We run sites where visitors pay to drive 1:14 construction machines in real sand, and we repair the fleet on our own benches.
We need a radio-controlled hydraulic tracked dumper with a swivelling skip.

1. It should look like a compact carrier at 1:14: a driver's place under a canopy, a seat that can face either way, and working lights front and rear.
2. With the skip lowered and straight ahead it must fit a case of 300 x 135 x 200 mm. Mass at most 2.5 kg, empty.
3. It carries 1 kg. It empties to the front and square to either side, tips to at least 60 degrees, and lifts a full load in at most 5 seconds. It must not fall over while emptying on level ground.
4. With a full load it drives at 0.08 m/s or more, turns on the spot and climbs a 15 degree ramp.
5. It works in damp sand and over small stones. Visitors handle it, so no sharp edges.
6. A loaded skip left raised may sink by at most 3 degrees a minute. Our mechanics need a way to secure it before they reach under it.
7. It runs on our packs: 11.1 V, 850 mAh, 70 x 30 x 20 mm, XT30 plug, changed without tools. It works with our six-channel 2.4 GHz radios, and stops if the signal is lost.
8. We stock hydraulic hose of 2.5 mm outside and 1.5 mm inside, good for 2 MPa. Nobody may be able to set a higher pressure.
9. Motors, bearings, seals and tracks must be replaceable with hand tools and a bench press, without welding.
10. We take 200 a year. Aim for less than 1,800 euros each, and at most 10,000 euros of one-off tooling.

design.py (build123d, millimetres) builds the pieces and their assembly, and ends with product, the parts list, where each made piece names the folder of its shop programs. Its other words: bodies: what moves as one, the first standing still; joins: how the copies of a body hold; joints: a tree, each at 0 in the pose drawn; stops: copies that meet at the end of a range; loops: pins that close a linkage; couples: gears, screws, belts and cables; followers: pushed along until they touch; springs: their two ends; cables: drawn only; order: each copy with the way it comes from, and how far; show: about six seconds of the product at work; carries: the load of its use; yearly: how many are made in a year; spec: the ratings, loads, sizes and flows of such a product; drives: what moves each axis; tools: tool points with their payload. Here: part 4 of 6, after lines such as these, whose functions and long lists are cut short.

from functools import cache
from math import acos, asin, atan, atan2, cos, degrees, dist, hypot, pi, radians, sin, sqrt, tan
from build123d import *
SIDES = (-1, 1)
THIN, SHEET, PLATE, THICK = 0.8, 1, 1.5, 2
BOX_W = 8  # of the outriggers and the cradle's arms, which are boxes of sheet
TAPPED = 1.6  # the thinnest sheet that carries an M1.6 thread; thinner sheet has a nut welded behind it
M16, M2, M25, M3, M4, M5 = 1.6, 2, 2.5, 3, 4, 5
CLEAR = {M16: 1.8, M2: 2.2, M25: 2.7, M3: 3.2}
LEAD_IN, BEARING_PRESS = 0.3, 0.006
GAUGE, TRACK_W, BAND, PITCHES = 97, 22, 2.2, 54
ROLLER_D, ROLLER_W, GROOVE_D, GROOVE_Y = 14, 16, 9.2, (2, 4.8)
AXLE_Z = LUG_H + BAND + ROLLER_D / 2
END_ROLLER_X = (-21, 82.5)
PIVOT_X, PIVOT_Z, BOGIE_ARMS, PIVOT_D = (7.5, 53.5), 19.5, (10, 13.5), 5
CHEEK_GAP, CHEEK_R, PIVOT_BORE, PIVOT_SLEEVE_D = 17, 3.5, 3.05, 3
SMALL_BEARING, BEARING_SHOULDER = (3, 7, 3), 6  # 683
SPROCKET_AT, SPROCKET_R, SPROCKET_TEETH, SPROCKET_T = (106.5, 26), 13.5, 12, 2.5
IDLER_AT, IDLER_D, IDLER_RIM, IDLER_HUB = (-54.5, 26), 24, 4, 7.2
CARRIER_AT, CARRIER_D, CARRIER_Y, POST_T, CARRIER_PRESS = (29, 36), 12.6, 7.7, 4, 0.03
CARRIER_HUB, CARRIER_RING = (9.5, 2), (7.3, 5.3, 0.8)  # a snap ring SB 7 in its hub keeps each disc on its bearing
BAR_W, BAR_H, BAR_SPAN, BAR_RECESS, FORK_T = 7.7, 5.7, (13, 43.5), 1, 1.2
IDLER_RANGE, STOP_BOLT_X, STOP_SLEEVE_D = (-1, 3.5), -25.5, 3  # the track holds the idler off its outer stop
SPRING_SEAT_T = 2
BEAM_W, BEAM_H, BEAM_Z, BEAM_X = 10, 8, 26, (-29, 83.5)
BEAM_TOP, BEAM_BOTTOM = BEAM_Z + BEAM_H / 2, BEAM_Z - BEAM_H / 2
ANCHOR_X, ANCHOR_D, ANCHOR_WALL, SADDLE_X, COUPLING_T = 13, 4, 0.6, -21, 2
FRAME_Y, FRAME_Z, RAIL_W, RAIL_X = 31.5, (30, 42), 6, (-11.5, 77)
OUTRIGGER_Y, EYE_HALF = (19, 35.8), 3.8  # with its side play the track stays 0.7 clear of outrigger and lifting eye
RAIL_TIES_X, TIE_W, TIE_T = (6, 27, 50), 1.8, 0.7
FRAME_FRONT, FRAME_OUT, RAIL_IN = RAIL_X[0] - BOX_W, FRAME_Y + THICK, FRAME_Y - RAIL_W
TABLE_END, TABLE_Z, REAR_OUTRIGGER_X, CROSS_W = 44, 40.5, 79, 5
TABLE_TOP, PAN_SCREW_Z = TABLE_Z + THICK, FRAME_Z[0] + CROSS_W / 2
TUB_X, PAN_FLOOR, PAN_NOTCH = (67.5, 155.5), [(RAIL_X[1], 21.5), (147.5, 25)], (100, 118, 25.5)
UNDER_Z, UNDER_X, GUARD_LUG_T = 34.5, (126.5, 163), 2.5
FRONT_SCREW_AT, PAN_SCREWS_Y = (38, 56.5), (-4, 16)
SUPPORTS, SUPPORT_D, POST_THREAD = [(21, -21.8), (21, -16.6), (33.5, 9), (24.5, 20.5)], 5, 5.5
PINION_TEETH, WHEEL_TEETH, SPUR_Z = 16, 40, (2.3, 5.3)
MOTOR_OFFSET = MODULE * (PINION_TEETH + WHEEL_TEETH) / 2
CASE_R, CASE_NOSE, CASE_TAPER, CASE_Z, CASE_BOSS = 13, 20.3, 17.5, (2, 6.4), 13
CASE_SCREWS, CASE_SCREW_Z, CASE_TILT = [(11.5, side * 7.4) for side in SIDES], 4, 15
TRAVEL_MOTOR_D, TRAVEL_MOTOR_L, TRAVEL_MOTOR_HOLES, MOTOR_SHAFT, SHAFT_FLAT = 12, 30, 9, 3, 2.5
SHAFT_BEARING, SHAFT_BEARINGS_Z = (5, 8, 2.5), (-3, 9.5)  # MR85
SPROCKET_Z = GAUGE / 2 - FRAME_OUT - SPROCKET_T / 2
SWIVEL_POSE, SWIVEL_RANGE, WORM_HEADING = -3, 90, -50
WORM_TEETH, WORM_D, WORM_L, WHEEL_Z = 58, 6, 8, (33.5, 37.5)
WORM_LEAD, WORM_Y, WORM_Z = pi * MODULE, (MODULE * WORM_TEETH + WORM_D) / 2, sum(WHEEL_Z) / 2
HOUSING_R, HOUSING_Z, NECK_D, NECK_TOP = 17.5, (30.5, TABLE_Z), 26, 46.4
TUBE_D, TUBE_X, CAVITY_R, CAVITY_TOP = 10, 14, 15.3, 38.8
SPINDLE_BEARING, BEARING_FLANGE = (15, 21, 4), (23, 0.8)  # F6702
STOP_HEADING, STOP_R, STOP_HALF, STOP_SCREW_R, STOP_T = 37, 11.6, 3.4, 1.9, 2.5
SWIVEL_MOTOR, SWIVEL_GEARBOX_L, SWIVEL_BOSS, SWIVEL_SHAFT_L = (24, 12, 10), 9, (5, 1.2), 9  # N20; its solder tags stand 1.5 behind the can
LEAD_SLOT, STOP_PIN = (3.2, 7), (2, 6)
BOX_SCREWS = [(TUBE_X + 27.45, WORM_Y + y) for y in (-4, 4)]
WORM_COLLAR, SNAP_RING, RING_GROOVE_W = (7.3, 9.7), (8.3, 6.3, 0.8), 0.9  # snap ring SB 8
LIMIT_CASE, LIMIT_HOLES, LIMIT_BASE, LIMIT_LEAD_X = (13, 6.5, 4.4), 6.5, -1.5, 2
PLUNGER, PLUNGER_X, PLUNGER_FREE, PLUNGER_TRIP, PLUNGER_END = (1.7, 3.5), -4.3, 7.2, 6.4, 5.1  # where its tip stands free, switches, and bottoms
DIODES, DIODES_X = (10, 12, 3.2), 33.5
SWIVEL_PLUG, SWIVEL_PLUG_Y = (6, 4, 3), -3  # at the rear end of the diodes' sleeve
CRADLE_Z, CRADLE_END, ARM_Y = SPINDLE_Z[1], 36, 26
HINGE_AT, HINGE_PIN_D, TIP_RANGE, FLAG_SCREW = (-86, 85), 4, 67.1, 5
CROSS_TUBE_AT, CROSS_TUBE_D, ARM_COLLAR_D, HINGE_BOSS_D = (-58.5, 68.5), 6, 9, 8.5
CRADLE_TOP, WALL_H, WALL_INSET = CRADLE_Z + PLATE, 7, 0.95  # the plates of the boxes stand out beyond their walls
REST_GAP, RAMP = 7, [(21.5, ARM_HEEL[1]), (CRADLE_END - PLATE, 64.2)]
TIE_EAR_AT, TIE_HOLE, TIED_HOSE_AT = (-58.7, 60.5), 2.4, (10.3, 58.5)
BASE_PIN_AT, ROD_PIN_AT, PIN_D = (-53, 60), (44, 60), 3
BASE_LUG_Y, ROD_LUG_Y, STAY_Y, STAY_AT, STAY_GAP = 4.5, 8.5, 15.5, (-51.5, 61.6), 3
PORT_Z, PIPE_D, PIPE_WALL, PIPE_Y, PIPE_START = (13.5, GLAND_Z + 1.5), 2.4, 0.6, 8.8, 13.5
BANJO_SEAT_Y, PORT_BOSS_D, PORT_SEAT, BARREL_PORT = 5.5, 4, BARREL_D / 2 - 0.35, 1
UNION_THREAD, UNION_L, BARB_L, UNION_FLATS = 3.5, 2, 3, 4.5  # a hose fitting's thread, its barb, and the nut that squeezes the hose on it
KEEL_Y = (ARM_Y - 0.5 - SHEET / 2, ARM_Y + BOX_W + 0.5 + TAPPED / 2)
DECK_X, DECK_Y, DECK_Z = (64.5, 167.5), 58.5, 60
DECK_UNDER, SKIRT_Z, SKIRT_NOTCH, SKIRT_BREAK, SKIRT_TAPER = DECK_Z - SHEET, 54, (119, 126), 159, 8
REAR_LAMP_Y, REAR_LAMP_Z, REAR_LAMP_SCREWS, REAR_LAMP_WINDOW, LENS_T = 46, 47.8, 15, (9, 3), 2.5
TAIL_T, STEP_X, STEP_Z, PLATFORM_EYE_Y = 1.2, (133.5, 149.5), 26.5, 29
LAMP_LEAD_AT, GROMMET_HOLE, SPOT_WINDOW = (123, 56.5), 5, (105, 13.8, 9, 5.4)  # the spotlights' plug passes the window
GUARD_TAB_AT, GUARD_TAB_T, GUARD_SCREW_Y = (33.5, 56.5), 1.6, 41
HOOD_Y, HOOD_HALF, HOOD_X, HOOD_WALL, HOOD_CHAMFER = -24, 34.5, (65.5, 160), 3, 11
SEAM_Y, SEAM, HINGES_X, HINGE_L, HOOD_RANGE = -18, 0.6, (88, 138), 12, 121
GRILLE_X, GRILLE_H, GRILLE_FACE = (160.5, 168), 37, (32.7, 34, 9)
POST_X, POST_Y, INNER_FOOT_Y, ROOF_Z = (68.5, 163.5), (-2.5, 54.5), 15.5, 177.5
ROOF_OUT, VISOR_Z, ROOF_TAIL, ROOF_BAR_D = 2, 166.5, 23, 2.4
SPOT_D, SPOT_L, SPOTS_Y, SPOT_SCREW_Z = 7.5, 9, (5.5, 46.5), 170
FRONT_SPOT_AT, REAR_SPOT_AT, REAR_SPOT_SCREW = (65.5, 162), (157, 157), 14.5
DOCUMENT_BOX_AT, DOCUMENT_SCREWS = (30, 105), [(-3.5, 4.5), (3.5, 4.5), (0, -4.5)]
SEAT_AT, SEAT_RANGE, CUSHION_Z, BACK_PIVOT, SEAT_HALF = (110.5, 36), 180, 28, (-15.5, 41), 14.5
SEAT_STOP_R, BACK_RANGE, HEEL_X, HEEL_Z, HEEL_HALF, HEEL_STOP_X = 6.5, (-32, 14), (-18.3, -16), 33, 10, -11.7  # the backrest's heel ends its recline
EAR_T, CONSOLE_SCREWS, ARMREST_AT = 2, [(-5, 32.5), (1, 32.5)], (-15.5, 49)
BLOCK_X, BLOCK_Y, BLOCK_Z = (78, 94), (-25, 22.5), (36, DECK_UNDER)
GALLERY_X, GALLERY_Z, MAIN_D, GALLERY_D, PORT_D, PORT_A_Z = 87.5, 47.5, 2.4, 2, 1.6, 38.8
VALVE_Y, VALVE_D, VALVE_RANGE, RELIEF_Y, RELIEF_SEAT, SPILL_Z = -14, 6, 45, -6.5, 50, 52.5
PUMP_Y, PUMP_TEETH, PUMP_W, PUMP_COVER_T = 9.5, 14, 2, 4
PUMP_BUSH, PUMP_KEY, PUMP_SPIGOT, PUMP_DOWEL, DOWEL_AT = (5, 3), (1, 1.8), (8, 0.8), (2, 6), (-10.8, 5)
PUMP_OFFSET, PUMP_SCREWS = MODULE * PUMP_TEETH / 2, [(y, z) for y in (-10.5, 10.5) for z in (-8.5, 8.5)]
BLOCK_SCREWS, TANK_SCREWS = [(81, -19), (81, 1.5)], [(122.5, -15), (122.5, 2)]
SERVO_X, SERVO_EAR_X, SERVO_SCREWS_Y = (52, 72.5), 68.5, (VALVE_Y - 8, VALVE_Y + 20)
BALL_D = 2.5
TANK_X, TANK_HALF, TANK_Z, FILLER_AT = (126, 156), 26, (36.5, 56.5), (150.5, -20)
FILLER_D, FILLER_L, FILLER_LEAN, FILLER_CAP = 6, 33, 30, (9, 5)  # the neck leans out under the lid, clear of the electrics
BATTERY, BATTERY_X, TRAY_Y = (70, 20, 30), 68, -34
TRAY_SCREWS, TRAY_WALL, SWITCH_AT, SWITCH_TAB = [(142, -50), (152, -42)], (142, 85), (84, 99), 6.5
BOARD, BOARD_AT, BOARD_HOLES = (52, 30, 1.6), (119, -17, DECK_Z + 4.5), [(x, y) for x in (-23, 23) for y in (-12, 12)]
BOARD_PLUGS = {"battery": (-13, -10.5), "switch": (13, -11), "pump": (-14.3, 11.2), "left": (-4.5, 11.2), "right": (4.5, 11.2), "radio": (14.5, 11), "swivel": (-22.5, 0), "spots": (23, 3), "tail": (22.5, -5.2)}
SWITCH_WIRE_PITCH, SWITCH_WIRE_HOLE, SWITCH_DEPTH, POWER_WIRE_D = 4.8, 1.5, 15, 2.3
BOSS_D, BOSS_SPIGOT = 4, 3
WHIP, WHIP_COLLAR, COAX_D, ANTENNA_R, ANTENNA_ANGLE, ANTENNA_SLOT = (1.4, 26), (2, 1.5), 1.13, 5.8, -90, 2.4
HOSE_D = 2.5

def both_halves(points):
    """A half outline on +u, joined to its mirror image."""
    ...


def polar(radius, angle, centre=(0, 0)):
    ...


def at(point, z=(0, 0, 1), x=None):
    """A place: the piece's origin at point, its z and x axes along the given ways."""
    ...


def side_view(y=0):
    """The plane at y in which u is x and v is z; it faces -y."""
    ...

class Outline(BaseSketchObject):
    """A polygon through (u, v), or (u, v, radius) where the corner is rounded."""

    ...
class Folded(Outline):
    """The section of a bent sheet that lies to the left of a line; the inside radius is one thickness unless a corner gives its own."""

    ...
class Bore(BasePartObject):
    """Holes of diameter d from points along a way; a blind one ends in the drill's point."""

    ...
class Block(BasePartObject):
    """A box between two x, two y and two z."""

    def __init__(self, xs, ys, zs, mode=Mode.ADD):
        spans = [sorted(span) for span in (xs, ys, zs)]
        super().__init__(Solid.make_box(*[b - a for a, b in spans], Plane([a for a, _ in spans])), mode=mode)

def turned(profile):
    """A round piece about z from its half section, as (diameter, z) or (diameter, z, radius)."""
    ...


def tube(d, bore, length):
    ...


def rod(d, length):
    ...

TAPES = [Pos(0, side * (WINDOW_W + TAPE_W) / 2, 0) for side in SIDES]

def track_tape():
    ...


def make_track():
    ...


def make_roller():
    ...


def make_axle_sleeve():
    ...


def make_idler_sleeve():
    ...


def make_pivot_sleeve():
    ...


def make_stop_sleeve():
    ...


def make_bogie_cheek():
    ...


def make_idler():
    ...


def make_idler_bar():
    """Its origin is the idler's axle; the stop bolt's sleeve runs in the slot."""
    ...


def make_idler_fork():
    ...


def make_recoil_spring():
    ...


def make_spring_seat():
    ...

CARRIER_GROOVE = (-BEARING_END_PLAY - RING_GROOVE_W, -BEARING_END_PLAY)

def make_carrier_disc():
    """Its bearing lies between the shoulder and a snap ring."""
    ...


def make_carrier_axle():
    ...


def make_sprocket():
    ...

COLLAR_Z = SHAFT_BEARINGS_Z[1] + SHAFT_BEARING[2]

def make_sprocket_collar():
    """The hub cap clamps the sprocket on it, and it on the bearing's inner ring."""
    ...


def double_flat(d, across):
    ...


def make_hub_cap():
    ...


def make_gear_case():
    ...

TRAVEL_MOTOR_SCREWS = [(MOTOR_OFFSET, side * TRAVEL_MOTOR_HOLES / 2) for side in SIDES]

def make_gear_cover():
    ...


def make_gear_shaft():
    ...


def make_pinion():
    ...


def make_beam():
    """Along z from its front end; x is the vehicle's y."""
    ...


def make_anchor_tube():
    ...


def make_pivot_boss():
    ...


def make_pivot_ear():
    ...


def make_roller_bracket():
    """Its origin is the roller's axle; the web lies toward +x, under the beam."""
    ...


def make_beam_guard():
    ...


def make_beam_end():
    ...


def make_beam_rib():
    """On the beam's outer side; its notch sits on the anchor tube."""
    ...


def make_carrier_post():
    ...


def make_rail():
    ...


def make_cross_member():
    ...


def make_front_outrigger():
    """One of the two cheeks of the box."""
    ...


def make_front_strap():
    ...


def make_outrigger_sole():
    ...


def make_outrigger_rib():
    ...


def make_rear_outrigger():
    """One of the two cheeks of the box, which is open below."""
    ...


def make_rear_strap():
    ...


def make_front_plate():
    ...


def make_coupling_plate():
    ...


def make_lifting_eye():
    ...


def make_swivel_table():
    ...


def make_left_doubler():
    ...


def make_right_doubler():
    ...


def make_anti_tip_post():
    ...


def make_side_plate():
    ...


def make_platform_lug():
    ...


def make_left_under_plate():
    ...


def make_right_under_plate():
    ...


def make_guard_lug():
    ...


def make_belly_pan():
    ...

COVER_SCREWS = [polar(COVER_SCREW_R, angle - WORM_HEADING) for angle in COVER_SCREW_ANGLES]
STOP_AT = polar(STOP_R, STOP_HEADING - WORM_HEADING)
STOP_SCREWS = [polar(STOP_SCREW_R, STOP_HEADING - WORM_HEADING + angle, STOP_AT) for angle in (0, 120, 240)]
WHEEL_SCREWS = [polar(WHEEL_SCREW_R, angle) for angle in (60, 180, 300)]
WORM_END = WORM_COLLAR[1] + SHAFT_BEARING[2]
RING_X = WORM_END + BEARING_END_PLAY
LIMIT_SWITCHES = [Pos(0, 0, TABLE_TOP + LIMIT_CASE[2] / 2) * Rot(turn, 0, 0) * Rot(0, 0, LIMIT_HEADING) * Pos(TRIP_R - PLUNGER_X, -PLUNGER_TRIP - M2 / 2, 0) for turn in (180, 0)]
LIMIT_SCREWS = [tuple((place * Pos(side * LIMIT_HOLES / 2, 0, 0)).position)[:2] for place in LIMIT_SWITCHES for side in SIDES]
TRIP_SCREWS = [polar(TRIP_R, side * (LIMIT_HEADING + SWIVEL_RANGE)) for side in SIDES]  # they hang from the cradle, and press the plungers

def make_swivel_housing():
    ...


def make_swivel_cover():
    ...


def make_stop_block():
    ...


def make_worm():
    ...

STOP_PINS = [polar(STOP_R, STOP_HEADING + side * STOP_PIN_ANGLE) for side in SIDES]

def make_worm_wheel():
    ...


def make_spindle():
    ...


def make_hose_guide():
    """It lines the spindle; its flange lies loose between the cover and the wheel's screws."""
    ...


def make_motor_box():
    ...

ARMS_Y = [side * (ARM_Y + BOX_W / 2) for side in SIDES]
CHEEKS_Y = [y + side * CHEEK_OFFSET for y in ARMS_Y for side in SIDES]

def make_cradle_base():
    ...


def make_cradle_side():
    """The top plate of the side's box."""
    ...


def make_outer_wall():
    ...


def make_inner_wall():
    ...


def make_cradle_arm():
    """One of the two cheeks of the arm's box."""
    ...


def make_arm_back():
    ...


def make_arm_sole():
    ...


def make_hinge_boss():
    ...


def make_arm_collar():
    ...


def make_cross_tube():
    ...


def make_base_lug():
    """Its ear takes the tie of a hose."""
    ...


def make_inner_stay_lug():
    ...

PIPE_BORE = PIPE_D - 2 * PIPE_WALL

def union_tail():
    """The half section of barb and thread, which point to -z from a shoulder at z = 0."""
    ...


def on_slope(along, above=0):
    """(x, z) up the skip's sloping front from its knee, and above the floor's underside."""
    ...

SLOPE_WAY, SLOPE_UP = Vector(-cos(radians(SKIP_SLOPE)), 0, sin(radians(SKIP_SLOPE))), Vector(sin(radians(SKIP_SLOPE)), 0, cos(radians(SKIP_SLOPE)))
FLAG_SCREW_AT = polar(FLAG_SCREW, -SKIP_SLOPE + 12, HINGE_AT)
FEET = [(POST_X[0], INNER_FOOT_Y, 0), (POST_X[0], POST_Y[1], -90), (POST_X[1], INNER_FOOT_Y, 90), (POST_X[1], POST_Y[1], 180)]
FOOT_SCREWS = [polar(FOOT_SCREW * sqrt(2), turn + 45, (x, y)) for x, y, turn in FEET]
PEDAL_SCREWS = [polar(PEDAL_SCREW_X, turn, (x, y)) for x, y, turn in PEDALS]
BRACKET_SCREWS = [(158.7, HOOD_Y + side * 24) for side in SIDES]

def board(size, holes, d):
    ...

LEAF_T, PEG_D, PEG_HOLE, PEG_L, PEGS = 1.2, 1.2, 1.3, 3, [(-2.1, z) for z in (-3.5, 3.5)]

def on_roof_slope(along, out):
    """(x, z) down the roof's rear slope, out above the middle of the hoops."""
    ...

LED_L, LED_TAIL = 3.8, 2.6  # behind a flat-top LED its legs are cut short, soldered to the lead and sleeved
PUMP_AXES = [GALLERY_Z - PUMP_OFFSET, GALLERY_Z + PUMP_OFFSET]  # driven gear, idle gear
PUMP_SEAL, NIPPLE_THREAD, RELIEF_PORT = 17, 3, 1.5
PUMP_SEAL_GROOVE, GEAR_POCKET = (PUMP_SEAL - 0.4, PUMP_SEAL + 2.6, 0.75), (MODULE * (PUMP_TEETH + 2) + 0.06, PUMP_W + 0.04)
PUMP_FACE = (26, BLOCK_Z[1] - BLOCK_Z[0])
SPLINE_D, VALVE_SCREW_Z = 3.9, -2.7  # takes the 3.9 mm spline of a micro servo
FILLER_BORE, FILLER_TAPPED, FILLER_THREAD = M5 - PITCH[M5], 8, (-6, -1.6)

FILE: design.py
def make_filler_cap():
    """Knurled, with a breather hole."""
    (tip, neck), (d, top) = FILLER_THREAD, FILLER_CAP
    return turned([(1, 0), (2, -0.2), (2, tip), (4, tip), (M5, tip + 0.5), (M5, neck), (3.9, neck), (3.9, 0), (d, 0), (d, top - 0.3), (d - 0.6, top), (1, top)])


STRAP_Z = (70, 78)


def make_battery_tray():
    (x, z), (end, top) = SWITCH_AT, TRAY_WALL
    with BuildPart() as tray:
        with BuildSketch(Plane.YZ.offset(BATTERY_X)):
            Folded([(TRAY_Y - BATTERY[1], DECK_Z), (TRAY_Y + SHEET, DECK_Z), (TRAY_Y + SHEET, top)], SHEET)
        extrude(amount=TUB_X[1] - BATTERY_X)
        with BuildSketch(side_view(TRAY_Y + SHEET)):  # carries the main switch above the battery
            Outline([(x - SWITCH_TAB, top), (x + SWITCH_TAB, top), (x + SWITCH_TAB, z + SWITCH_TAB, 2), (x - SWITCH_TAB, z + SWITCH_TAB, 2)])
        extrude(amount=SHEET)
        Block((end, TUB_X[1]), (TRAY_Y - 2 * SHEET, TRAY_Y + SHEET), (DECK_Z, top), mode=Mode.SUBTRACT)
        Block((BATTERY_X + BATTERY[0], BATTERY_X + BATTERY[0] + 1.5), (TRAY_Y, TRAY_Y + SHEET), (STRAP_Z[0] - 0.5, STRAP_Z[1] + 0.5), mode=Mode.SUBTRACT)
        Bore([(x, TRAY_Y, z)], (0, 1, 0), 6.2, SHEET)
        Bore([(*point, DECK_Z) for point in TRAY_SCREWS], (0, 0, 1), CLEAR[M2], SHEET)
    return tray.part


def make_deck_boss():
    """Tapped through; z = 0 is the top of the deck."""
    top = BOARD_AT[2] - DECK_Z
    return turned([(M2, -SHEET), (BOSS_SPIGOT, -SHEET), (BOSS_SPIGOT, 0), (BOSS_D, 0), (BOSS_D, top), (M2, top)])


def make_control_board():
    x, y = BOARD_PLUGS["switch"]
    with BuildPart() as part:
        add(board(BOARD, BOARD_HOLES, CLEAR[M2]))
        Bore([(x + side * SWITCH_WIRE_PITCH / 2, y, 0) for side in SIDES], (0, 0, 1), SWITCH_WIRE_HOLE, BOARD[2])
    return part.part


# ---------------------------------------------------------------- Bought parts

HEADS = {"ISO4762": {M16: (3, 1.6), M2: (3.8, 2)}, "ISO7045": {M16: (3.2, 1.3), M2: (4, 1.6), M3: (5.6, 2.4)}, "ISO7380": {M25: (4.7, 1.4)}, "ISO4017": {M16: (3.2, 1.1)}}


def hexagon(across, low, high, bore=0):
    with BuildPart() as part:
        with BuildSketch(Plane.XY.offset(low)):
            RegularPolygon(across / 2, 6, major_radius=False)
            if bore:
                Circle(bore / 2, mode=Mode.SUBTRACT)
        extrude(amount=high - low)
    return part.part


@cache
def screw(name):
    """A standard screw by its name, such as ISO4762 M2x8."""
    kind, size = name.split(" M")
    d, length = map(float, size.split("x"))
    shank = [(0, -length), (0.75 * d, -length), (d, 0.12 * d - length)]
    if kind == "ISO4026":
        return turned([*shank, (d, 0), (0, 0)])
    if kind == "ISO10642":
        return turned([*shank, (d, -0.62 * d), (2.24 * d, 0), (0, 0)])
    head, high = HEADS[kind][d]
    with BuildPart() as part:
        if kind == "ISO4017":
            add(turned([*shank, (d, 0), (0, 0)]))
            add(hexagon(head, 0, high))
        else:
            top = [(head, 0.9 * high), (0.93 * head, high)] if kind == "ISO4762" else [(head, 0.3 * high), (0.55 * head, high)]
            add(turned([*shank, (d, 0), (head, 0), *top, (0, high)]))
            add(hexagon(0.6 * d, high / 2, high), mode=Mode.SUBTRACT)
    return part.part


def nut(d):
    across, high = {M16: (3.2, 1.3), M2: (4, 1.6), M25: (5, 2)}[d]
    return hexagon(across, 0, high, d)


def grommet():
    """A U that is open at the top."""
    rise = DECK_UNDER - LAMP_LEAD_AT[1]
    with BuildPart() as part:
        for d, (low, high) in ((GROMMET_HOLE, (-THICK / 2, THICK / 2)), (7.5, (THICK / 2, THICK / 2 + 1.2)), (7.5, (-THICK / 2 - 1.2, -THICK / 2))):
            with BuildSketch(Plane.XY.offset(low)):
                Outline(both_halves([(d / 2, -d / 2, d / 2), (d / 2, rise)]))
                Outline(both_halves([(1.5, -1.5, 1.5), (1.5, rise)]), mode=Mode.SUBTRACT)
            extrude(amount=high - low)
    return part.part


def flange_bolt(length):
    with BuildPart() as bolt:
        add(turned([(0, -length), (1.2, -length), (M16, 0.2 - length), (M16, 0), (5, 0), (5, 0.5), (3.9, 0.5), (3.9, 0.9), (0, 0.9)]))
        add(hexagon(2.8, 0.9, 2.4))
    return bolt.part


def flange_nut():
    with BuildPart() as nut:
        add(tube(4.6, M16, 0.5))
        add(hexagon(3, 0.5, 1.9, M16))
    return nut.part


def bearing_rings(size, flange=None):
    """Inner and outer ring, standing on z = 0; a flange lies at that end."""
    bore, outer, width = size
    race = bore + (outer - bore) / 3
    rim = [(flange[0], 0), (flange[0], flange[1]), (outer, flange[1])] if flange else [(outer, 0)]
    return tube(race, bore, width), turned([(race + 0.1, 0.3), (outer - 0.8, 0.3), (outer - 0.8, 0), *rim, (outer, width), (outer - 0.8, width), (outer - 0.8, width - 0.3), (race + 0.1, width - 0.3)])


def o_ring(bore):
    with BuildPart() as ring:
        Torus(bore / 2 + 0.5, 0.5)
    return ring.part


def e_clip():
    with BuildPart() as clip:
        add(tube(6, 2.3, 0.6))
        Block((0, 4), (-0.95, 0.95), (0, 0.6), mode=Mode.SUBTRACT)
    return clip.part


def snap_ring(d, bore, thickness):
    with BuildPart() as ring:
        add(tube(d, bore, thickness))
        Block((0, d), (-1.2, 1.2), (0, thickness), mode=Mode.SUBTRACT)
    return ring.part


def d_shaft(low, flat_from, high):
    with BuildPart() as shaft:
        add(turned([(0, low), (MOTOR_SHAFT, low), (MOTOR_SHAFT, high), (0, high)]))
        Block((-2, 2), (SHAFT_FLAT - MOTOR_SHAFT / 2, 2), (flat_from, high), mode=Mode.SUBTRACT)
    return shaft.part


def travel_motor():
    with BuildPart() as case:
        add(turned([(0, -TRAVEL_MOTOR_L), (TRAVEL_MOTOR_D - 1, -TRAVEL_MOTOR_L), (TRAVEL_MOTOR_D, 0.5 - TRAVEL_MOTOR_L), (TRAVEL_MOTOR_D, 0), (3.95, 0), (3.95, 1.5), (3.05, 1.5), (3.05, -5), (0, -5)]))
        Bore([(0, y, 0) for _, y in TRAVEL_MOTOR_SCREWS], (0, 0, -1), M2, 4)
    return case.part


def swivel_motor():
    """Its shaft points along +z from z = 0."""
    length, width, height = SWIVEL_MOTOR
    with BuildPart() as case:
        Block((-width / 2, width / 2), (-height / 2, height / 2), (-SWIVEL_GEARBOX_L, 0))
        extrude(Plane.XY.offset(-length) * double_flat(width, height), length - SWIVEL_GEARBOX_L)
        add(turned([(0, -length - SWIVEL_BOSS[1]), (SWIVEL_BOSS[0], -length - SWIVEL_BOSS[1]), (SWIVEL_BOSS[0], -length), (4, -length), (4, 0.6), (0, 0.6)]))
        for side in SIDES:
            Block((side * 3.9, side * 4.2), (-0.75, 0.75), (-length - 1.5, -length))
        Bore([(0, 0, 0.6)], (0, 0, -1), MOTOR_SHAFT + 0.05, 5.6)
    return case.part


PUMP_SHAFT_L, KEY_SEAT = PUMP_COVER_T + 5.5, Pos(-MOTOR_SHAFT / 2, 0, PUMP_COVER_T + GEAR_POCKET[1] / 2)


def pump_key():
    with BuildPart() as key:
        Box(PUMP_KEY[0], *PUMP_KEY)
    return key.part


def pump_motor():
    """Stator on its flange, and bell with shaft; z = 0 is the flange's face, and the shaft points along +z."""
    with BuildPart() as stator:
        with BuildSketch():
            with Locations((0, PUMP_OFFSET)):
                RectangleRounded(*PUMP_FACE, 2)
                with Locations(*PUMP_SCREWS):
                    Circle(CLEAR[M2] / 2, mode=Mode.SUBTRACT)
        extrude(amount=-PLATE)
        add(turned([(0, PUMP_SPIGOT[1]), PUMP_SPIGOT, (PUMP_SPIGOT[0], -PLATE), (16, -PLATE), (16, -4), (14, -4), (14, -14), (0, -14)]))
        Bore([(0, 0, PUMP_SPIGOT[1])], (0, 0, -1), MOTOR_SHAFT + 0.05, 14 + PUMP_SPIGOT[1])
    with BuildPart() as bell:
        add(turned([(0, -14.1), (14.4, -14.1), (14.4, -4.3), (18, -4.3), (18, -15), (16, -16), (0, -16)]))
        add(turned([(0, -15), (MOTOR_SHAFT, -15), (MOTOR_SHAFT, PUMP_SHAFT_L - LEAD_IN), (MOTOR_SHAFT - 2 * LEAD_IN, PUMP_SHAFT_L), (0, PUMP_SHAFT_L)]))
        with Locations(KEY_SEAT):
            add(pump_key(), mode=Mode.SUBTRACT)
    return stator.part, bell.part


def servo():
    """Case and output; z = 0 is the top of the case."""
    ear = SERVO_EAR_X - SERVO_X[1]
    with BuildPart() as case:
        Block((-5.5, 17.5), (-6, 6), (SERVO_X[0] - SERVO_X[1], 0))
        Block((-10.3, 22.3), (-6, 6), (ear - PLATE, ear))
        Bore([(y - VALVE_Y, 0, ear) for y in SERVO_SCREWS_Y], (0, 0, -1), CLEAR[M2], PLATE)
        Bore([(0, 0, 0)], (0, 0, -1), SPLINE_D + 0.05, 4)
    return case.part, turned([(0, -4), (SPLINE_D - 0.04, -4), (SPLINE_D - 0.04, 4), (0, 4)])


NIPPLE_HEX, BANJO_HALF, BANJO_AXIS = 2, 2.3, 2.8
NIPPLE_TAIL, BANJO_TAIL = at((0, 0, NIPPLE_HEX), (0, 0, -1), (1, 0, 0)), at((BANJO_HALF, 0, BANJO_AXIS), (-1, 0, 0), (0, 0, 1))


def nipple():
    with BuildPart() as part:
        add(turned([(PIPE_BORE, -NIPPLE_THREAD), (M3, -NIPPLE_THREAD), (M3, 0), (PIPE_BORE, 0)]))
        add(hexagon(UNION_FLATS, 0, NIPPLE_HEX, PIPE_BORE))
        add(NIPPLE_TAIL * turned([*union_tail(), (PIPE_BORE, 0)]))
    return part.part


def elbow():
    """A banjo whose barb points along +x."""
    with BuildPart() as part:
        add(turned([(0, -NIPPLE_THREAD), (M3, -NIPPLE_THREAD), (M3, 0), (4.2, 0), (4.2, 6), (0, 6)]))
        Block((-BANJO_HALF, BANJO_HALF), (-BANJO_HALF, BANJO_HALF), (0, 5))
        add(BANJO_TAIL * turned([*union_tail(), (PIPE_BORE, 0)]))
        Block((-3, 3), (-0.3, 0.3), (5.4, 6), mode=Mode.SUBTRACT)
        Bore([(0, 0, -NIPPLE_THREAD)], (0, 0, 1), 1.4, NIPPLE_THREAD + BANJO_AXIS + 1)
        Bore([(0, 0, BANJO_AXIS)], (1, 0, 0), PIPE_BORE, BANJO_HALF)
    return part.part


def hose_nut():
    """It squeezes the hose's wall from 0.4 to 0.3 on the barb."""
    end, seat = -UNION_L - BARB_L - 0.5, -UNION_L - 0.4
    with BuildPart() as part:
        add(hexagon(UNION_FLATS, end, -0.2))
        add(turned([(0, 0), (UNION_THREAD, 0), (UNION_THREAD, seat), (2.7, seat - 0.4), (2.7, end), (0, end)]), mode=Mode.SUBTRACT)
    return part.part


def cable_tie(width, height):
    """A closed loop about z, its head toward -y."""
    with BuildPart() as tie:
        with BuildSketch():
            RectangleRounded(width + 2 * TIE_T, height + 2 * TIE_T, 1 + TIE_T)
            RectangleRounded(width, height, 1, mode=Mode.SUBTRACT)
        extrude(amount=TIE_W / 2, both=True)
        Block((-1.4, 1.4), (-height / 2 - 2.6, -height / 2), (-1.4, 1.4))
    return tie.part


def hinge_leaves():
    """The fixed leaf (+x) and the lid's."""
    pitch, leaves = HINGE_L / 5, []
    for side, knuckles in ((1, (-2, 0, 2)), (-1, (-1, 1))):
        with BuildPart() as leaf:
            Block((side * 0.6, side * LEAF_T), (-3.4, -1.2), (-HINGE_L / 2, HINGE_L / 2))
            for k in knuckles:
                span = ((k - 0.5) * pitch + 0.03, (k + 0.5) * pitch - 0.03)
                add(turned([(0, span[0]), (2, span[0]), (2, span[1]), (0, span[1])]))
                Block((side * 0.6, side * 1), (-1.3, 0), span)
            with Locations(*[(side * (LEAF_T + PEG_L / 2), v, w) for v, w in PEGS]):
                Cylinder(PEG_D / 2, PEG_L, rotation=(0, 90, 0))
            Cylinder(0.4 if side > 0 else 0.42, HINGE_L - 1, mode=Mode.ADD if side > 0 else Mode.SUBTRACT)
        leaves.append(leaf.part)
    return leaves


def cased(size, radius):
    """A unit in a rounded case, standing on z = 0."""
    with BuildPart() as part:
        Box(*size, align=(Align.CENTER, Align.CENTER, Align.MIN))
        fillet(part.edges(), radius)
    return part.part


def strap():
    size = (BATTERY[0], BATTERY[1] + SHEET)
    with BuildPart() as part:
        with BuildSketch():
            RectangleRounded(size[0] + 1.6, size[1] + 1.6, 0.8)
            Rectangle(*size, mode=Mode.SUBTRACT)
        extrude(amount=STRAP_Z[1] - STRAP_Z[0])
    return part.part


def toggle_switch():
    with BuildPart() as part:
        Block((-6.5, 6.5), (-6, 6), (-11, 0))
        for side in SIDES:
            Block((side * (SWITCH_WIRE_PITCH / 2 - 0.4), side * (SWITCH_WIRE_PITCH / 2 + 0.4)), (-1.2, 1.2), (-SWITCH_DEPTH, -11))
        add(turned([(0, 0), (6, 0), (6, 7), (2.7, 7), (3.2, 15, 1), (0, 15.5)]))
    return part.part


def limit_switch():
    """Case and plunger; either side of the case may lie on the table."""
    (length, height, width), (d, stem) = LIMIT_CASE, PLUNGER
    with BuildPart() as case:
        Block((-length / 2, length / 2), (LIMIT_BASE, LIMIT_BASE + height), (-width / 2, width / 2))
        Bore([(side * LIMIT_HOLES / 2, 0, -width / 2) for side in SIDES], (0, 0, 1), CLEAR[M2], width)
        Bore([(PLUNGER_X, PLUNGER_END - stem, 0)], (0, 1, 0), d + 0.05, stem)
    return case.part, at((PLUNGER_X, PLUNGER_FREE, 0), (0, 1, 0)) * turned([(0, -stem), (d, -stem), (d, 0, LEAD_IN), (0, 0)])


def led():
    return turned([(0, -LED_TAIL), (1.4, -LED_TAIL), (3.5, -1.4), (3.5, 0), (3.8, 0), (3.8, 1), (3, 1), (3, LED_L), (0, LED_L)])

def motor_plug():
    """Three poles and a key; it hangs from y = 0."""
    with BuildPart() as plug:
        Block((-4.9, 4.9), (-MOTOR_PLUG_L, 0), (0.5, 4.5))
        Block((-0.6, 0.6), (1 - MOTOR_PLUG_L, 0), (4.5, 5))
    return plug.part


def antenna():
    """The whip points to +z from its collar, which ends the coaxial lead."""
    (d, length), (collar, under) = WHIP, WHIP_COLLAR
    return turned([(0, -under), (collar, -under), (collar, 0), (d, 0), (d, length - LEAD_IN), (d - 2 * LEAD_IN, length), (0, length)])


def ball():
    with BuildPart() as part:
        Sphere(BALL_D / 2)
    return part.part


# ---------------------------------------------------------------- Places

UP, DOWN, REAR, FRONT, LEFT, RIGHT = (0, 0, 1), (0, 0, -1), (1, 0, 0), (-1, 0, 0), (0, -1, 0), (0, 1, 0)


def upright(y=0, x=0, z=0):
    """For a plate drawn in the side view."""
    return at((x, y, z), LEFT, REAR)


def across(x, side=1, y=0, z=0):
    """For a plate drawn in the rear view; side -1 turns it over to the left."""
    return at((x, y, z), (side, 0, 0), (0, side, 0))


def axle(side, x, z, out=0):
    """On a crosswise axle of that side's running gear, out beyond the track's middle; z points outward."""
    return at((x, side * (GAUGE / 2 + out), z), (0, side, 0), REAR)


TURNED_OVER = Rot(180, 0, 0)
ROLLER_X = [END_ROLLER_X[0], PIVOT_X[0] - BOGIE_ARMS[0], PIVOT_X[0] + BOGIE_ARMS[1], PIVOT_X[1] - BOGIE_ARMS[1], PIVOT_X[1] + BOGIE_ARMS[0], END_ROLLER_X[1]]
ROLLERS = [axle(side, x, AXLE_Z) for side in SIDES for x in ROLLER_X]
PIVOTS = [axle(side, x, PIVOT_Z) for side in SIDES for x in PIVOT_X]
IDLERS = [axle(side, *IDLER_AT) for side in SIDES]
STOP_BOLTS = [axle(side, STOP_BOLT_X, BEAM_Z) for side in SIDES]
CARRIERS = [axle(side, *CARRIER_AT) * turn * Pos(0, 0, CARRIER_Y) for side in SIDES for turn in (Pos(), TURNED_OVER)]
WHEEL_BEARINGS = [place * turn * Pos(0, 0, width / 2 - SMALL_BEARING[2]) for places, width in ((ROLLERS, ROLLER_W), (IDLERS, IDLER_HUB)) for place in places for turn in (Pos(), TURNED_OVER)] + CARRIERS
CHEEK_OUT, FORK_OUT = CHEEK_GAP / 2 + SHEET, BAR_W / 2 + FORK_T
SHORT_BOLTS = [(place, FORK_OUT) for place in IDLERS] + [(place, BEAM_W / 2) for place in STOP_BOLTS]
SPRING_X = IDLER_AT[0] + BAR_SPAN[1]
HUBS = [at((SPROCKET_AT[0], side * FRAME_OUT, SPROCKET_AT[1]), (0, side, 0), FRONT) for side in SIDES]
DRIVES = [hub * Rot(0, 0, side * CASE_TILT) for hub, side in zip(HUBS, SIDES)]
PINIONS = [drive * Pos(MOTOR_OFFSET, 0, 0) * Rot(0, 0, (180 + side * CASE_TILT * WHEEL_TEETH) / PINION_TEETH) for drive, side in zip(DRIVES, SIDES)]

SWIVEL, HOUSING = Rot(0, 0, SWIVEL_POSE), Rot(0, 0, WORM_HEADING)
WORM_TURN = (90 + WORM_HEADING - SWIVEL_POSE) * WORM_TEETH % 360  # puts a groove on the wheel's nearest tooth
WORM = HOUSING * at((0, WORM_Y, WORM_Z), REAR, LEFT) * Rot(0, 0, -WORM_TURN)
SPINDLE_BEARINGS = [Pos(0, 0, CAVITY_TOP - BEARING_FLANGE[1]), Pos(0, 0, NECK_TOP + BEARING_FLANGE[1]) * TURNED_OVER]
CYLINDER = SWIVEL * at((BASE_PIN_AT[0], 0, BASE_PIN_AT[1]), REAR, DOWN)
FLAGS = [SWIVEL * at((HINGE_AT[0], side * (KEEL_Y[1] + TAPPED / 2), HINGE_AT[1]), (0, side, 0), (FLAG_SCREW_AT[0] - HINGE_AT[0], 0, FLAG_SCREW_AT[1] - HINGE_AT[1])) for side in SIDES]
PIVOT_PINS = [(SWIVEL * at((x, -y - PLATE, z), RIGHT), 2 * (y + PLATE)) for (x, z), y in ((BASE_PIN_AT, BASE_LUG_Y), (ROD_PIN_AT, ROD_LUG_Y))]
RAMP_PLANE = Pos(RAMP[0][0], 0, RAMP[0][1]) * Rot(0, -degrees(atan2(RAMP[1][1] - RAMP[0][1], RAMP[1][0] - RAMP[0][0])), 0)
STAY_PIVOT = SWIVEL * upright(STAY_Y, *STAY_AT)


def under_slope(along, above, y=0):
    x, z = on_slope(along, above)
    return SWIVEL * at((x, y, z), -SLOPE_UP, LEFT)


REAR_LAMPS = [across(DECK_X[1] - TAIL_T, 1, side * REAR_LAMP_Y, REAR_LAMP_Z) for side in SIDES]
LAMP_SCREWS = [place * Pos(side * REAR_LAMP_SCREWS / 2, 0, 0) for place in REAR_LAMPS for side in SIDES]
GRILLE = across(GRILLE_X[0], 1, HOOD_Y, DECK_Z)
SPOTS = [at((x, y, z), way) for (x, z), way in ((FRONT_SPOT_AT, FRONT), (REAR_SPOT_AT, REAR)) for y in SPOTS_Y]
SPOT_SCREW_X, SPOT_SCREW_HEIGHT = on_roof_slope(REAR_SPOT_SCREW, ROOF_OUT)
GUSSETS = [(FEET[0], 0), (FEET[1], 0), (FEET[2], 90), (FEET[3], 180), (FEET[3], -90)]
DOCUMENT_BOX = across(POST_X[0] + THIN / 2, 1, *DOCUMENT_BOX_AT)
SEAT, EAR_OUT = Pos(*SEAT_AT, DECK_Z), SEAT_HALF + EAR_T
PUMP = across(BLOCK_X[1], 1, PUMP_Y, GALLERY_Z)
PUMP_MOTOR = across(BLOCK_X[1] + PUMP_COVER_T, -1, PUMP_Y, PUMP_AXES[0])
VALVE = across(BLOCK_X[0], 1, VALVE_Y, GALLERY_Z)
SERVO = across(SERVO_X[1], 1, VALVE_Y, GALLERY_Z)
ELBOWS = [at((GALLERY_X, BLOCK_Y[0], GALLERY_Z), LEFT, REAR), at((GALLERY_X, BLOCK_Y[1], GALLERY_Z), RIGHT, REAR), at((GALLERY_X, VALVE_Y, BLOCK_Z[1]), UP, FRONT),
          CYLINDER * at((0, BANJO_SEAT_Y, PORT_Z[0]), RIGHT, DOWN)]  # return, inlet, port B, the cylinder's base
NIPPLES = [at((BLOCK_X[0], VALVE_Y, PORT_A_Z), FRONT), at((BLOCK_X[1], RELIEF_Y, SPILL_Z), REAR)]  # port A, spill
PIPE_END = CYLINDER * Pos(0, -PIPE_Y, PIPE_START)
UNIONS = [*[place * BANJO_TAIL for place in ELBOWS], *[place * NIPPLE_TAIL for place in NIPPLES], PIPE_END]
RAIL_Y, HOSE_TIE = RAIL_W / 2 - FRAME_Y, (BASE_LUG_Y - 0.8, TIED_HOSE_AT[0] + HOSE_D / 2)
FILLER = at((*FILLER_AT, TANK_Z[1]), (0, *polar(1, 90 + FILLER_LEAN)), (0, *polar(1, FILLER_LEAN)))
SPLICE, SPLICE_AT = (8, 6, 2.5), (90, sum(POST_Y) / 2, ROOF_Z + ROOF_OUT - THIN)
BATTERY_MIDDLE = (BATTERY_X + BATTERY[0] / 2, TRAY_Y - BATTERY[1] / 2)
GUARD_TABS = [(side * GUARD_TAB_AT[0], GUARD_TAB_AT[1]) for side in SIDES]
SMALL_NUTS = [at((x, y, DECK_UNDER), DOWN) for x, y in FOOT_SCREWS + BRACKET_SCREWS + PEDAL_SCREWS] + [at((DECK_X[1] - TAIL_T, y, z), FRONT) for y, z in GUARD_TABS]
MIDDLE_NUTS = [at((x, y, DECK_UNDER), DOWN) for x, y in TRAY_SCREWS] + [Pos(x, y, DECK_Z) for x, y in TANK_SCREWS] + [at((RAIL_X[1] + SHEET, y, PAN_SCREW_Z), REAR) for y in PAN_SCREWS_Y]
TRIP_NUTS = [SWIVEL * at((x, y, CRADLE_Z), DOWN) for x, y in TRIP_SCREWS]
BACK_PIVOTS = [SEAT * at((BACK_PIVOT[0], side * EAR_OUT, BACK_PIVOT[1]), (0, side, 0)) for side in SIDES]
CONTROLLER, CONTROLLERS_X, RECEIVER = (20, 12, 5), (92, 116, 140), (26, 17, 9)
MOTOR_PLUGS_X, MOTOR_PLUG_L, CONTROLLER_Z = (96, 116, 136), 6, (76, 88)

# Screws, nuts and caps that go into metal are stainless or plated, and are set with medium thread lock
SCREWS = {"Case screw": "ISO4762 M2x6", "Motor screw": "ISO10642 M2x5", "Cover screw": "ISO4017 M1.6x14", "Stop screw": "ISO7045 M1.6x4", "Wheel screw": "ISO4762 M1.6x6",
          "Rotor screw": "ISO7045 M3x4", "Valve screw": "ISO4026 M2x2", "Box screw": "ISO7045 M1.6x5", "Post screw": "ISO7045 M2x6", "Cradle screw": "ISO7045 M2x4", "Flag screw": "ISO7045 M1.6x2.5",
          "Stay screw": "ISO4017 M1.6x6", "Pan screw": "ISO4762 M2x8", "Under screw": "ISO7380 M2.5x5", "Front screw": "ISO7045 M2x3", "Guard screw": "ISO7045 M1.6x4", "Tab screw": "ISO7045 M1.6x5",
          "Lamp screw": "ISO7045 M1.6x6", "Pedal screw": "ISO4017 M1.6x4", "Shell screw": "ISO4762 M1.6x4", "Plate screw": "ISO4017 M1.6x4", "Bracket screw": "ISO7045 M1.6x4",
          "Grille screw": "ISO7045 M1.6x5", "Foot screw": "ISO4017 M1.6x4", "Document screw": "ISO4017 M1.6x4", "Spot screw": "ISO4017 M1.6x2.5", "Seat screw": "ISO7045 M2x8",
          "Armrest screw": "ISO7045 M2x8", "Console screw": "ISO4017 M1.6x6", "Pump screw": "ISO4762 M2x10", "Servo screw": "ISO4762 M2x16", "Block screw": "ISO4762 M2x25", "Tank screw": "ISO7045 M2x5",
          "Tray screw": "ISO7045 M2x4", "Board screw": "ISO4762 M2x6", "Limit screw": "ISO7045 M2x6", "Trip screw": "ISO4762 M2x8"}


def screws(name, places):
    return [place * screw(SCREWS[name]) for place in places]


def copies(piece, places):
    return [place * piece for place in places]


if __name__ == "__main__":
    wheel_inner, wheel_outer = bearing_rings(SMALL_BEARING)
    shaft_inner, shaft_outer = bearing_rings(SHAFT_BEARING)
    spindle_inner, spindle_outer = bearing_rings(SPINDLE_BEARING, BEARING_FLANGE)
    shaft_bearings = [place * Pos(0, 0, z) for place in DRIVES for z in SHAFT_BEARINGS_Z] + [WORM * Pos(0, 0, z) for z in (-WORM_END, WORM_COLLAR[1])]
    pump_stator, pump_bell = pump_motor()
    servo_case, servo_output = servo()
    limit_case, limit_plunger = limit_switch()
    fixed_leaf, lid_leaf = hinge_leaves()
    assembly = Compound(children=[
        *copies(make_rail(), [across(RAIL_X[0], 1, side * (FRAME_Y - RAIL_W / 2), sum(FRAME_Z) / 2) for side in SIDES]),  # Rail
        at((RAIL_X[1] - CROSS_W / 2, -RAIL_IN, PAN_SCREW_Z), RIGHT, REAR) * make_cross_member(),  # Cross member
        *copies(make_front_outrigger(), [across(RAIL_X[0] - (BOX_W + face * (BOX_W - SHEET)) / 2, side) for side in SIDES for face in SIDES]),  # Front outrigger
        *copies(make_front_strap(), [across(RAIL_X[0] - BOX_W / 2, side) for side in SIDES]),  # Front strap
        *copies(make_outrigger_sole(), [across(RAIL_X[0] - BOX_W / 2, side) for side in SIDES]),  # Outrigger sole
        *copies(make_outrigger_rib(), [across(RAIL_X[0] - BOX_W / 2 + x, side) for side in SIDES for x in (-2, 2)]),  # Outrigger rib
        across(FRAME_FRONT - PLATE / 2) * make_front_plate(),  # Front plate
        across(FRAME_FRONT - PLATE - COUPLING_T / 2, -1, -26, 38) * make_coupling_plate(),  # Coupling plate
        *copies(make_lifting_eye(), [across(RAIL_X[0] - BOX_W / 2, 1, side * (OUTRIGGER_Y[1] - EYE_HALF), FRAME_Z[1]) for side in SIDES]),  # Lifting eye
        Pos(0, 0, TABLE_Z + THICK / 2) * make_swivel_table(),  # Swivel table
        Pos(0, 0, TABLE_Z - SHEET / 2) * make_left_doubler(),  # Left doubler
        Pos(0, 0, TABLE_Z - SHEET / 2) * make_right_doubler(),  # Right doubler
        *copies(make_side_plate(), [upright(side * (FRAME_Y + THICK / 2)) for side in SIDES]),  # Side plate
        *copies(grommet(), [upright(side * (FRAME_Y + THICK / 2), *LAMP_LEAD_AT) for side in SIDES]),  # Grommet
        *copies(make_platform_lug(), [across(TUB_X[0] - THICK / 2, side) for side in SIDES]),  # Platform lug
        *copies(make_rear_outrigger(), [across(REAR_OUTRIGGER_X + face * (BOX_W - SHEET) / 2, side) for side in SIDES for face in SIDES]),  # Rear outrigger
        *copies(make_rear_strap(), [across(REAR_OUTRIGGER_X, side) for side in SIDES]),  # Rear strap
        Pos(0, 0, UNDER_Z + SHEET / 2) * make_left_under_plate(),  # Left under plate
        Pos(0, 0, UNDER_Z + SHEET / 2) * make_right_under_plate(),  # Right under plate
        *copies(make_guard_lug(), [across(TUB_X[1] - GUARD_LUG_T / 2, side) for side in SIDES]),  # Guard lug
        *copies(make_beam(), [across(BEAM_X[0], 1, side * GAUGE / 2, BEAM_Z) for side in SIDES]),  # Beam
        *copies(make_anchor_tube(), [axle(side, ANCHOR_X, BEAM_Z, -BEAM_W / 2 - 1) for side in SIDES]),  # Anchor tube
        *copies(make_beam_rib(), [upright(side * (GAUGE + BEAM_W + SHEET) / 2) for side in SIDES]),  # Beam rib
        *copies(make_pivot_boss(), [place * Pos(0, 0, 0.15 - CHEEK_GAP / 2) for place in PIVOTS]),  # Pivot boss
        *copies(make_pivot_ear(), [upright(side * GAUGE / 2 + face * (BEAM_W + SHEET) / 2, x, PIVOT_Z) for side in SIDES for x in PIVOT_X for face in SIDES]),  # Pivot ear
        *copies(make_roller_bracket(), [Pos(x, side * GAUGE / 2, AXLE_Z) * Rot(0, 0, turn) for side in SIDES for x, turn in zip(END_ROLLER_X, (0, 180))]),  # Roller bracket
        *copies(make_beam_guard(), [across(SADDLE_X, 1, side * GAUGE / 2, BEAM_BOTTOM) for side in SIDES]),  # Beam guard
        *copies(make_beam_end(), [across(BEAM_X[1] + SHEET / 2, 1, side * GAUGE / 2, BEAM_BOTTOM) for side in SIDES]),  # Beam end
        *copies(make_carrier_post(), [upright(side * GAUGE / 2, *CARRIER_AT) for side in SIDES]),  # Carrier post
        make_belly_pan(),  # Belly pan
        *screws("Pan screw", [at((RAIL_X[1] - CROSS_W, y, PAN_SCREW_Z), FRONT) for y in PAN_SCREWS_Y]),  # Pan screw
        *copies(cable_tie(RAIL_W, FRAME_Z[1] - FRAME_Z[0] + HOSE_D), [across(x, 1, RAIL_Y, (sum(FRAME_Z) - HOSE_D) / 2) for x in RAIL_TIES_X]),  # Rail tie

        *copies(make_track(), [Pos(0, side * GAUGE / 2, 0) for side in SIDES]),  # Track
        *copies(track_tape(), [Pos(0, side * GAUGE / 2, 0) * place for side in SIDES for place in TAPES]),  # Track tape
        *copies(make_roller(), ROLLERS),  # Roller
        *copies(wheel_inner, WHEEL_BEARINGS),  # Wheel bearing inner
        *copies(wheel_outer, WHEEL_BEARINGS),  # Wheel bearing outer
        *copies(make_axle_sleeve(), ROLLERS),  # Axle sleeve
        *copies(make_pivot_sleeve(), [place * Pos(0, 0, -CHEEK_GAP / 2) for place in PIVOTS]),  # Pivot sleeve
        *copies(flange_bolt(22), [place * Pos(0, 0, CHEEK_OUT) for place in ROLLERS + PIVOTS]),  # Axle bolt
        *copies(flange_bolt(13), [place * Pos(0, 0, out) for place, out in SHORT_BOLTS]),  # Short bolt
        *copies(flange_nut(), [place * TURNED_OVER * Pos(0, 0, out) for place, out in [(p, CHEEK_OUT) for p in ROLLERS + PIVOTS] + SHORT_BOLTS]),  # Axle nut
        *copies(make_bogie_cheek(), [at((x, side * (GAUGE + face * (CHEEK_GAP + SHEET)) / 2, PIVOT_Z), (0, -way, 0), (way, 0, 0)) for side in SIDES for x, way in zip(PIVOT_X, (1, -1)) for face in SIDES]),  # Bogie cheek
        *copies(make_idler(), IDLERS),  # Idler
        *copies(make_idler_sleeve(), IDLERS),  # Idler sleeve
        *copies(make_stop_sleeve(), [place * Pos(0, 0, -BEAM_W / 2) for place in STOP_BOLTS]),  # Stop sleeve
        *copies(make_idler_bar(), IDLERS),  # Idler bar
        *copies(make_idler_fork(), [place * Pos(0, 0, face * (BAR_W + FORK_T) / 2) for place in IDLERS for face in SIDES]),  # Idler fork
        *copies(make_recoil_spring(), [across(SPRING_X, 1, side * GAUGE / 2, BEAM_Z) for side in SIDES]),  # Recoil spring
        *copies(make_spring_seat(), [across(ANCHOR_X - (ANCHOR_D + SPRING_SEAT_T) / 2, 1, side * GAUGE / 2, BEAM_Z) for side in SIDES]),  # Spring seat
        *copies(make_carrier_axle(), [axle(side, *CARRIER_AT) for side in SIDES]),  # Carrier axle
        *copies(make_carrier_disc(), CARRIERS),  # Carrier disc
        *copies(snap_ring(*CARRIER_RING), [place * Pos(0, 0, CARRIER_GROOVE[0]) for place in CARRIERS]),  # Carrier ring

        *copies(make_gear_cover(), DRIVES),  # Gear cover
        *copies(make_gear_case(), DRIVES),  # Gear case
        *copies(travel_motor(), [place * Pos(MOTOR_OFFSET, 0, 0) for place in DRIVES]),  # Travel motor
        *copies(d_shaft(-5, SPUR_Z[0], SPUR_Z[1]), PINIONS),  # Travel motor shaft
        *copies(make_pinion(), [place * Pos(0, 0, SPUR_Z[0]) for place in PINIONS]),  # Pinion
        *copies(make_gear_shaft(), HUBS),  # Gear shaft
        *copies(shaft_inner, shaft_bearings),  # Shaft bearing inner
        *copies(shaft_outer, shaft_bearings),  # Shaft bearing outer
        *copies(make_sprocket_collar(), [place * Pos(0, 0, COLLAR_Z) for place in HUBS]),  # Sprocket collar
        *copies(make_sprocket(), [place * Pos(0, 0, SPROCKET_Z) for place in HUBS]),  # Sprocket
        *copies(make_hub_cap(), [place * Pos(0, 0, SPROCKET_Z + SPROCKET_T) for place in HUBS]),  # Hub cap
        *screws("Motor screw", [place * Pos(x, y, CASE_Z[0]) for place in DRIVES for x, y in TRAVEL_MOTOR_SCREWS]),  # Motor screw
        *screws("Case screw", [place * Pos(x, y, CASE_SCREW_Z) for place in DRIVES for x, y in CASE_SCREWS]),  # Case screw

        HOUSING * make_swivel_housing(),  # Swivel housing
        HOUSING * Pos(0, 0, HOUSING_Z[0]) * make_swivel_cover(),  # Swivel cover
        HOUSING * Pos(*STOP_AT, HOUSING_Z[0]) * Rot(0, 0, STOP_HEADING - WORM_HEADING) * make_stop_block(),  # Stop block
        *screws("Stop screw", [HOUSING * at((x, y, HOUSING_Z[0] - THICK), DOWN) for x, y in STOP_SCREWS]),  # Stop screw
        *screws("Cover screw", [HOUSING * at((x, y, HOUSING_Z[0] - THICK), DOWN) for x, y in COVER_SCREWS]),  # Cover screw
        WORM * make_worm(),  # Worm
        HOUSING * at((RING_X, WORM_Y, WORM_Z), REAR) * snap_ring(*SNAP_RING),  # Snap ring
        HOUSING * at((TUBE_X, WORM_Y, WORM_Z), FRONT, RIGHT) * swivel_motor(),  # Swivel motor
        WORM * Pos(0, 0, TUBE_X) * Rot(0, 180, 0) * d_shaft(-5, 1.5, SWIVEL_SHAFT_L),  # Swivel motor shaft
        HOUSING * make_motor_box(),  # Motor box
        *screws("Box screw", [HOUSING * Pos(x, y, TABLE_TOP) for x, y in BOX_SCREWS]),  # Box screw
        *copies(spindle_inner, SPINDLE_BEARINGS),  # Spindle bearing inner
        *copies(spindle_outer, SPINDLE_BEARINGS),  # Spindle bearing outer
        SWIVEL * make_spindle(),  # Spindle
        SWIVEL * make_hose_guide(),  # Hose guide
        SWIVEL * make_worm_wheel(),  # Worm wheel
        *copies(rod(*STOP_PIN), [SWIVEL * Pos(x, y, WHEEL_Z[1] - STOP_PIN[1]) for x, y in STOP_PINS] + [SEAT * Pos(SEAT_STOP_R, 0, -SHEET)]),  # Stop pin
        *screws("Wheel screw", [SWIVEL * at((x, y, WHEEL_Z[0]), DOWN) for x, y in WHEEL_SCREWS]),  # Wheel screw
        *copies(make_anti_tip_post(), [Pos(x, y, TABLE_TOP) for x, y in SUPPORTS]),  # Anti-tip post
        *screws("Post screw", [at((x, y, TABLE_Z - SHEET), DOWN) for x, y in SUPPORTS]),  # Post screw
        *copies(limit_case, LIMIT_SWITCHES),  # Limit switch
        *copies(limit_plunger, LIMIT_SWITCHES),  # Limit plunger
        *screws("Limit screw", [Pos(x, y, TABLE_TOP + LIMIT_CASE[2]) for x, y in LIMIT_SCREWS]),  # Limit screw
        Pos(DIODES_X, 0, TABLE_TOP) * cased(DIODES, 1),  # Limit diodes
        Pos(DIODES_X + (DIODES[0] + SWIVEL_PLUG[0]) / 2, SWIVEL_PLUG_Y, TABLE_TOP + (DIODES[2] - SWIVEL_PLUG[2]) / 2) * cased(SWIVEL_PLUG, 0.3),  # Swivel plug

        SWIVEL * Pos(0, 0, CRADLE_Z + PLATE / 2) * make_cradle_base(),  # Cradle base

        *copies(make_outer_wall(), [SWIVEL * Pos(0, 0, CRADLE_TOP + WALL_H / 2) * turn for turn in (TURNED_OVER, Pos())]),  # Outer wall
        *copies(make_inner_wall(), [SWIVEL * Pos(0, 0, CRADLE_TOP + WALL_H / 2) * turn for turn in (TURNED_OVER, Pos())]),  # Inner wall
        *copies(make_cradle_side(), [SWIVEL * Pos(0, 0, CRADLE_TOP + WALL_H + SHEET / 2) * turn for turn in (TURNED_OVER, Pos())]),  # Cradle side
        *copies(make_cradle_arm(), [SWIVEL * upright(y) for y in CHEEKS_Y]),  # Cradle arm
        *copies(make_arm_back(), [SWIVEL * upright(y) for y in ARMS_Y]),  # Arm back
        *copies(make_arm_sole(), [SWIVEL * upright(y) for y in ARMS_Y]),  # Arm sole
        *copies(make_hinge_boss(), [SWIVEL * upright(y + BOX_W / 2, *HINGE_AT) for y in ARMS_Y]),  # Hinge boss
        *copies(make_arm_collar(), [SWIVEL * at((CROSS_TUBE_AT[0], side * (ARM_Y + BOX_W - WALL_INSET), CROSS_TUBE_AT[1]), (0, side, 0)) for side in SIDES]),  # Arm collar
        SWIVEL * upright(ARM_Y + BOX_W + 0.4, *CROSS_TUBE_AT) * make_cross_tube(),  # Cross tube
        *copies(make_base_lug(), [SWIVEL * upright(side * (BASE_LUG_Y + PLATE / 2)) for side in SIDES]),  # Base lug
        SWIVEL * upright(STAY_Y - (STAY_GAP + THICK) / 2) * make_inner_stay_lug(),  # Inner stay lug
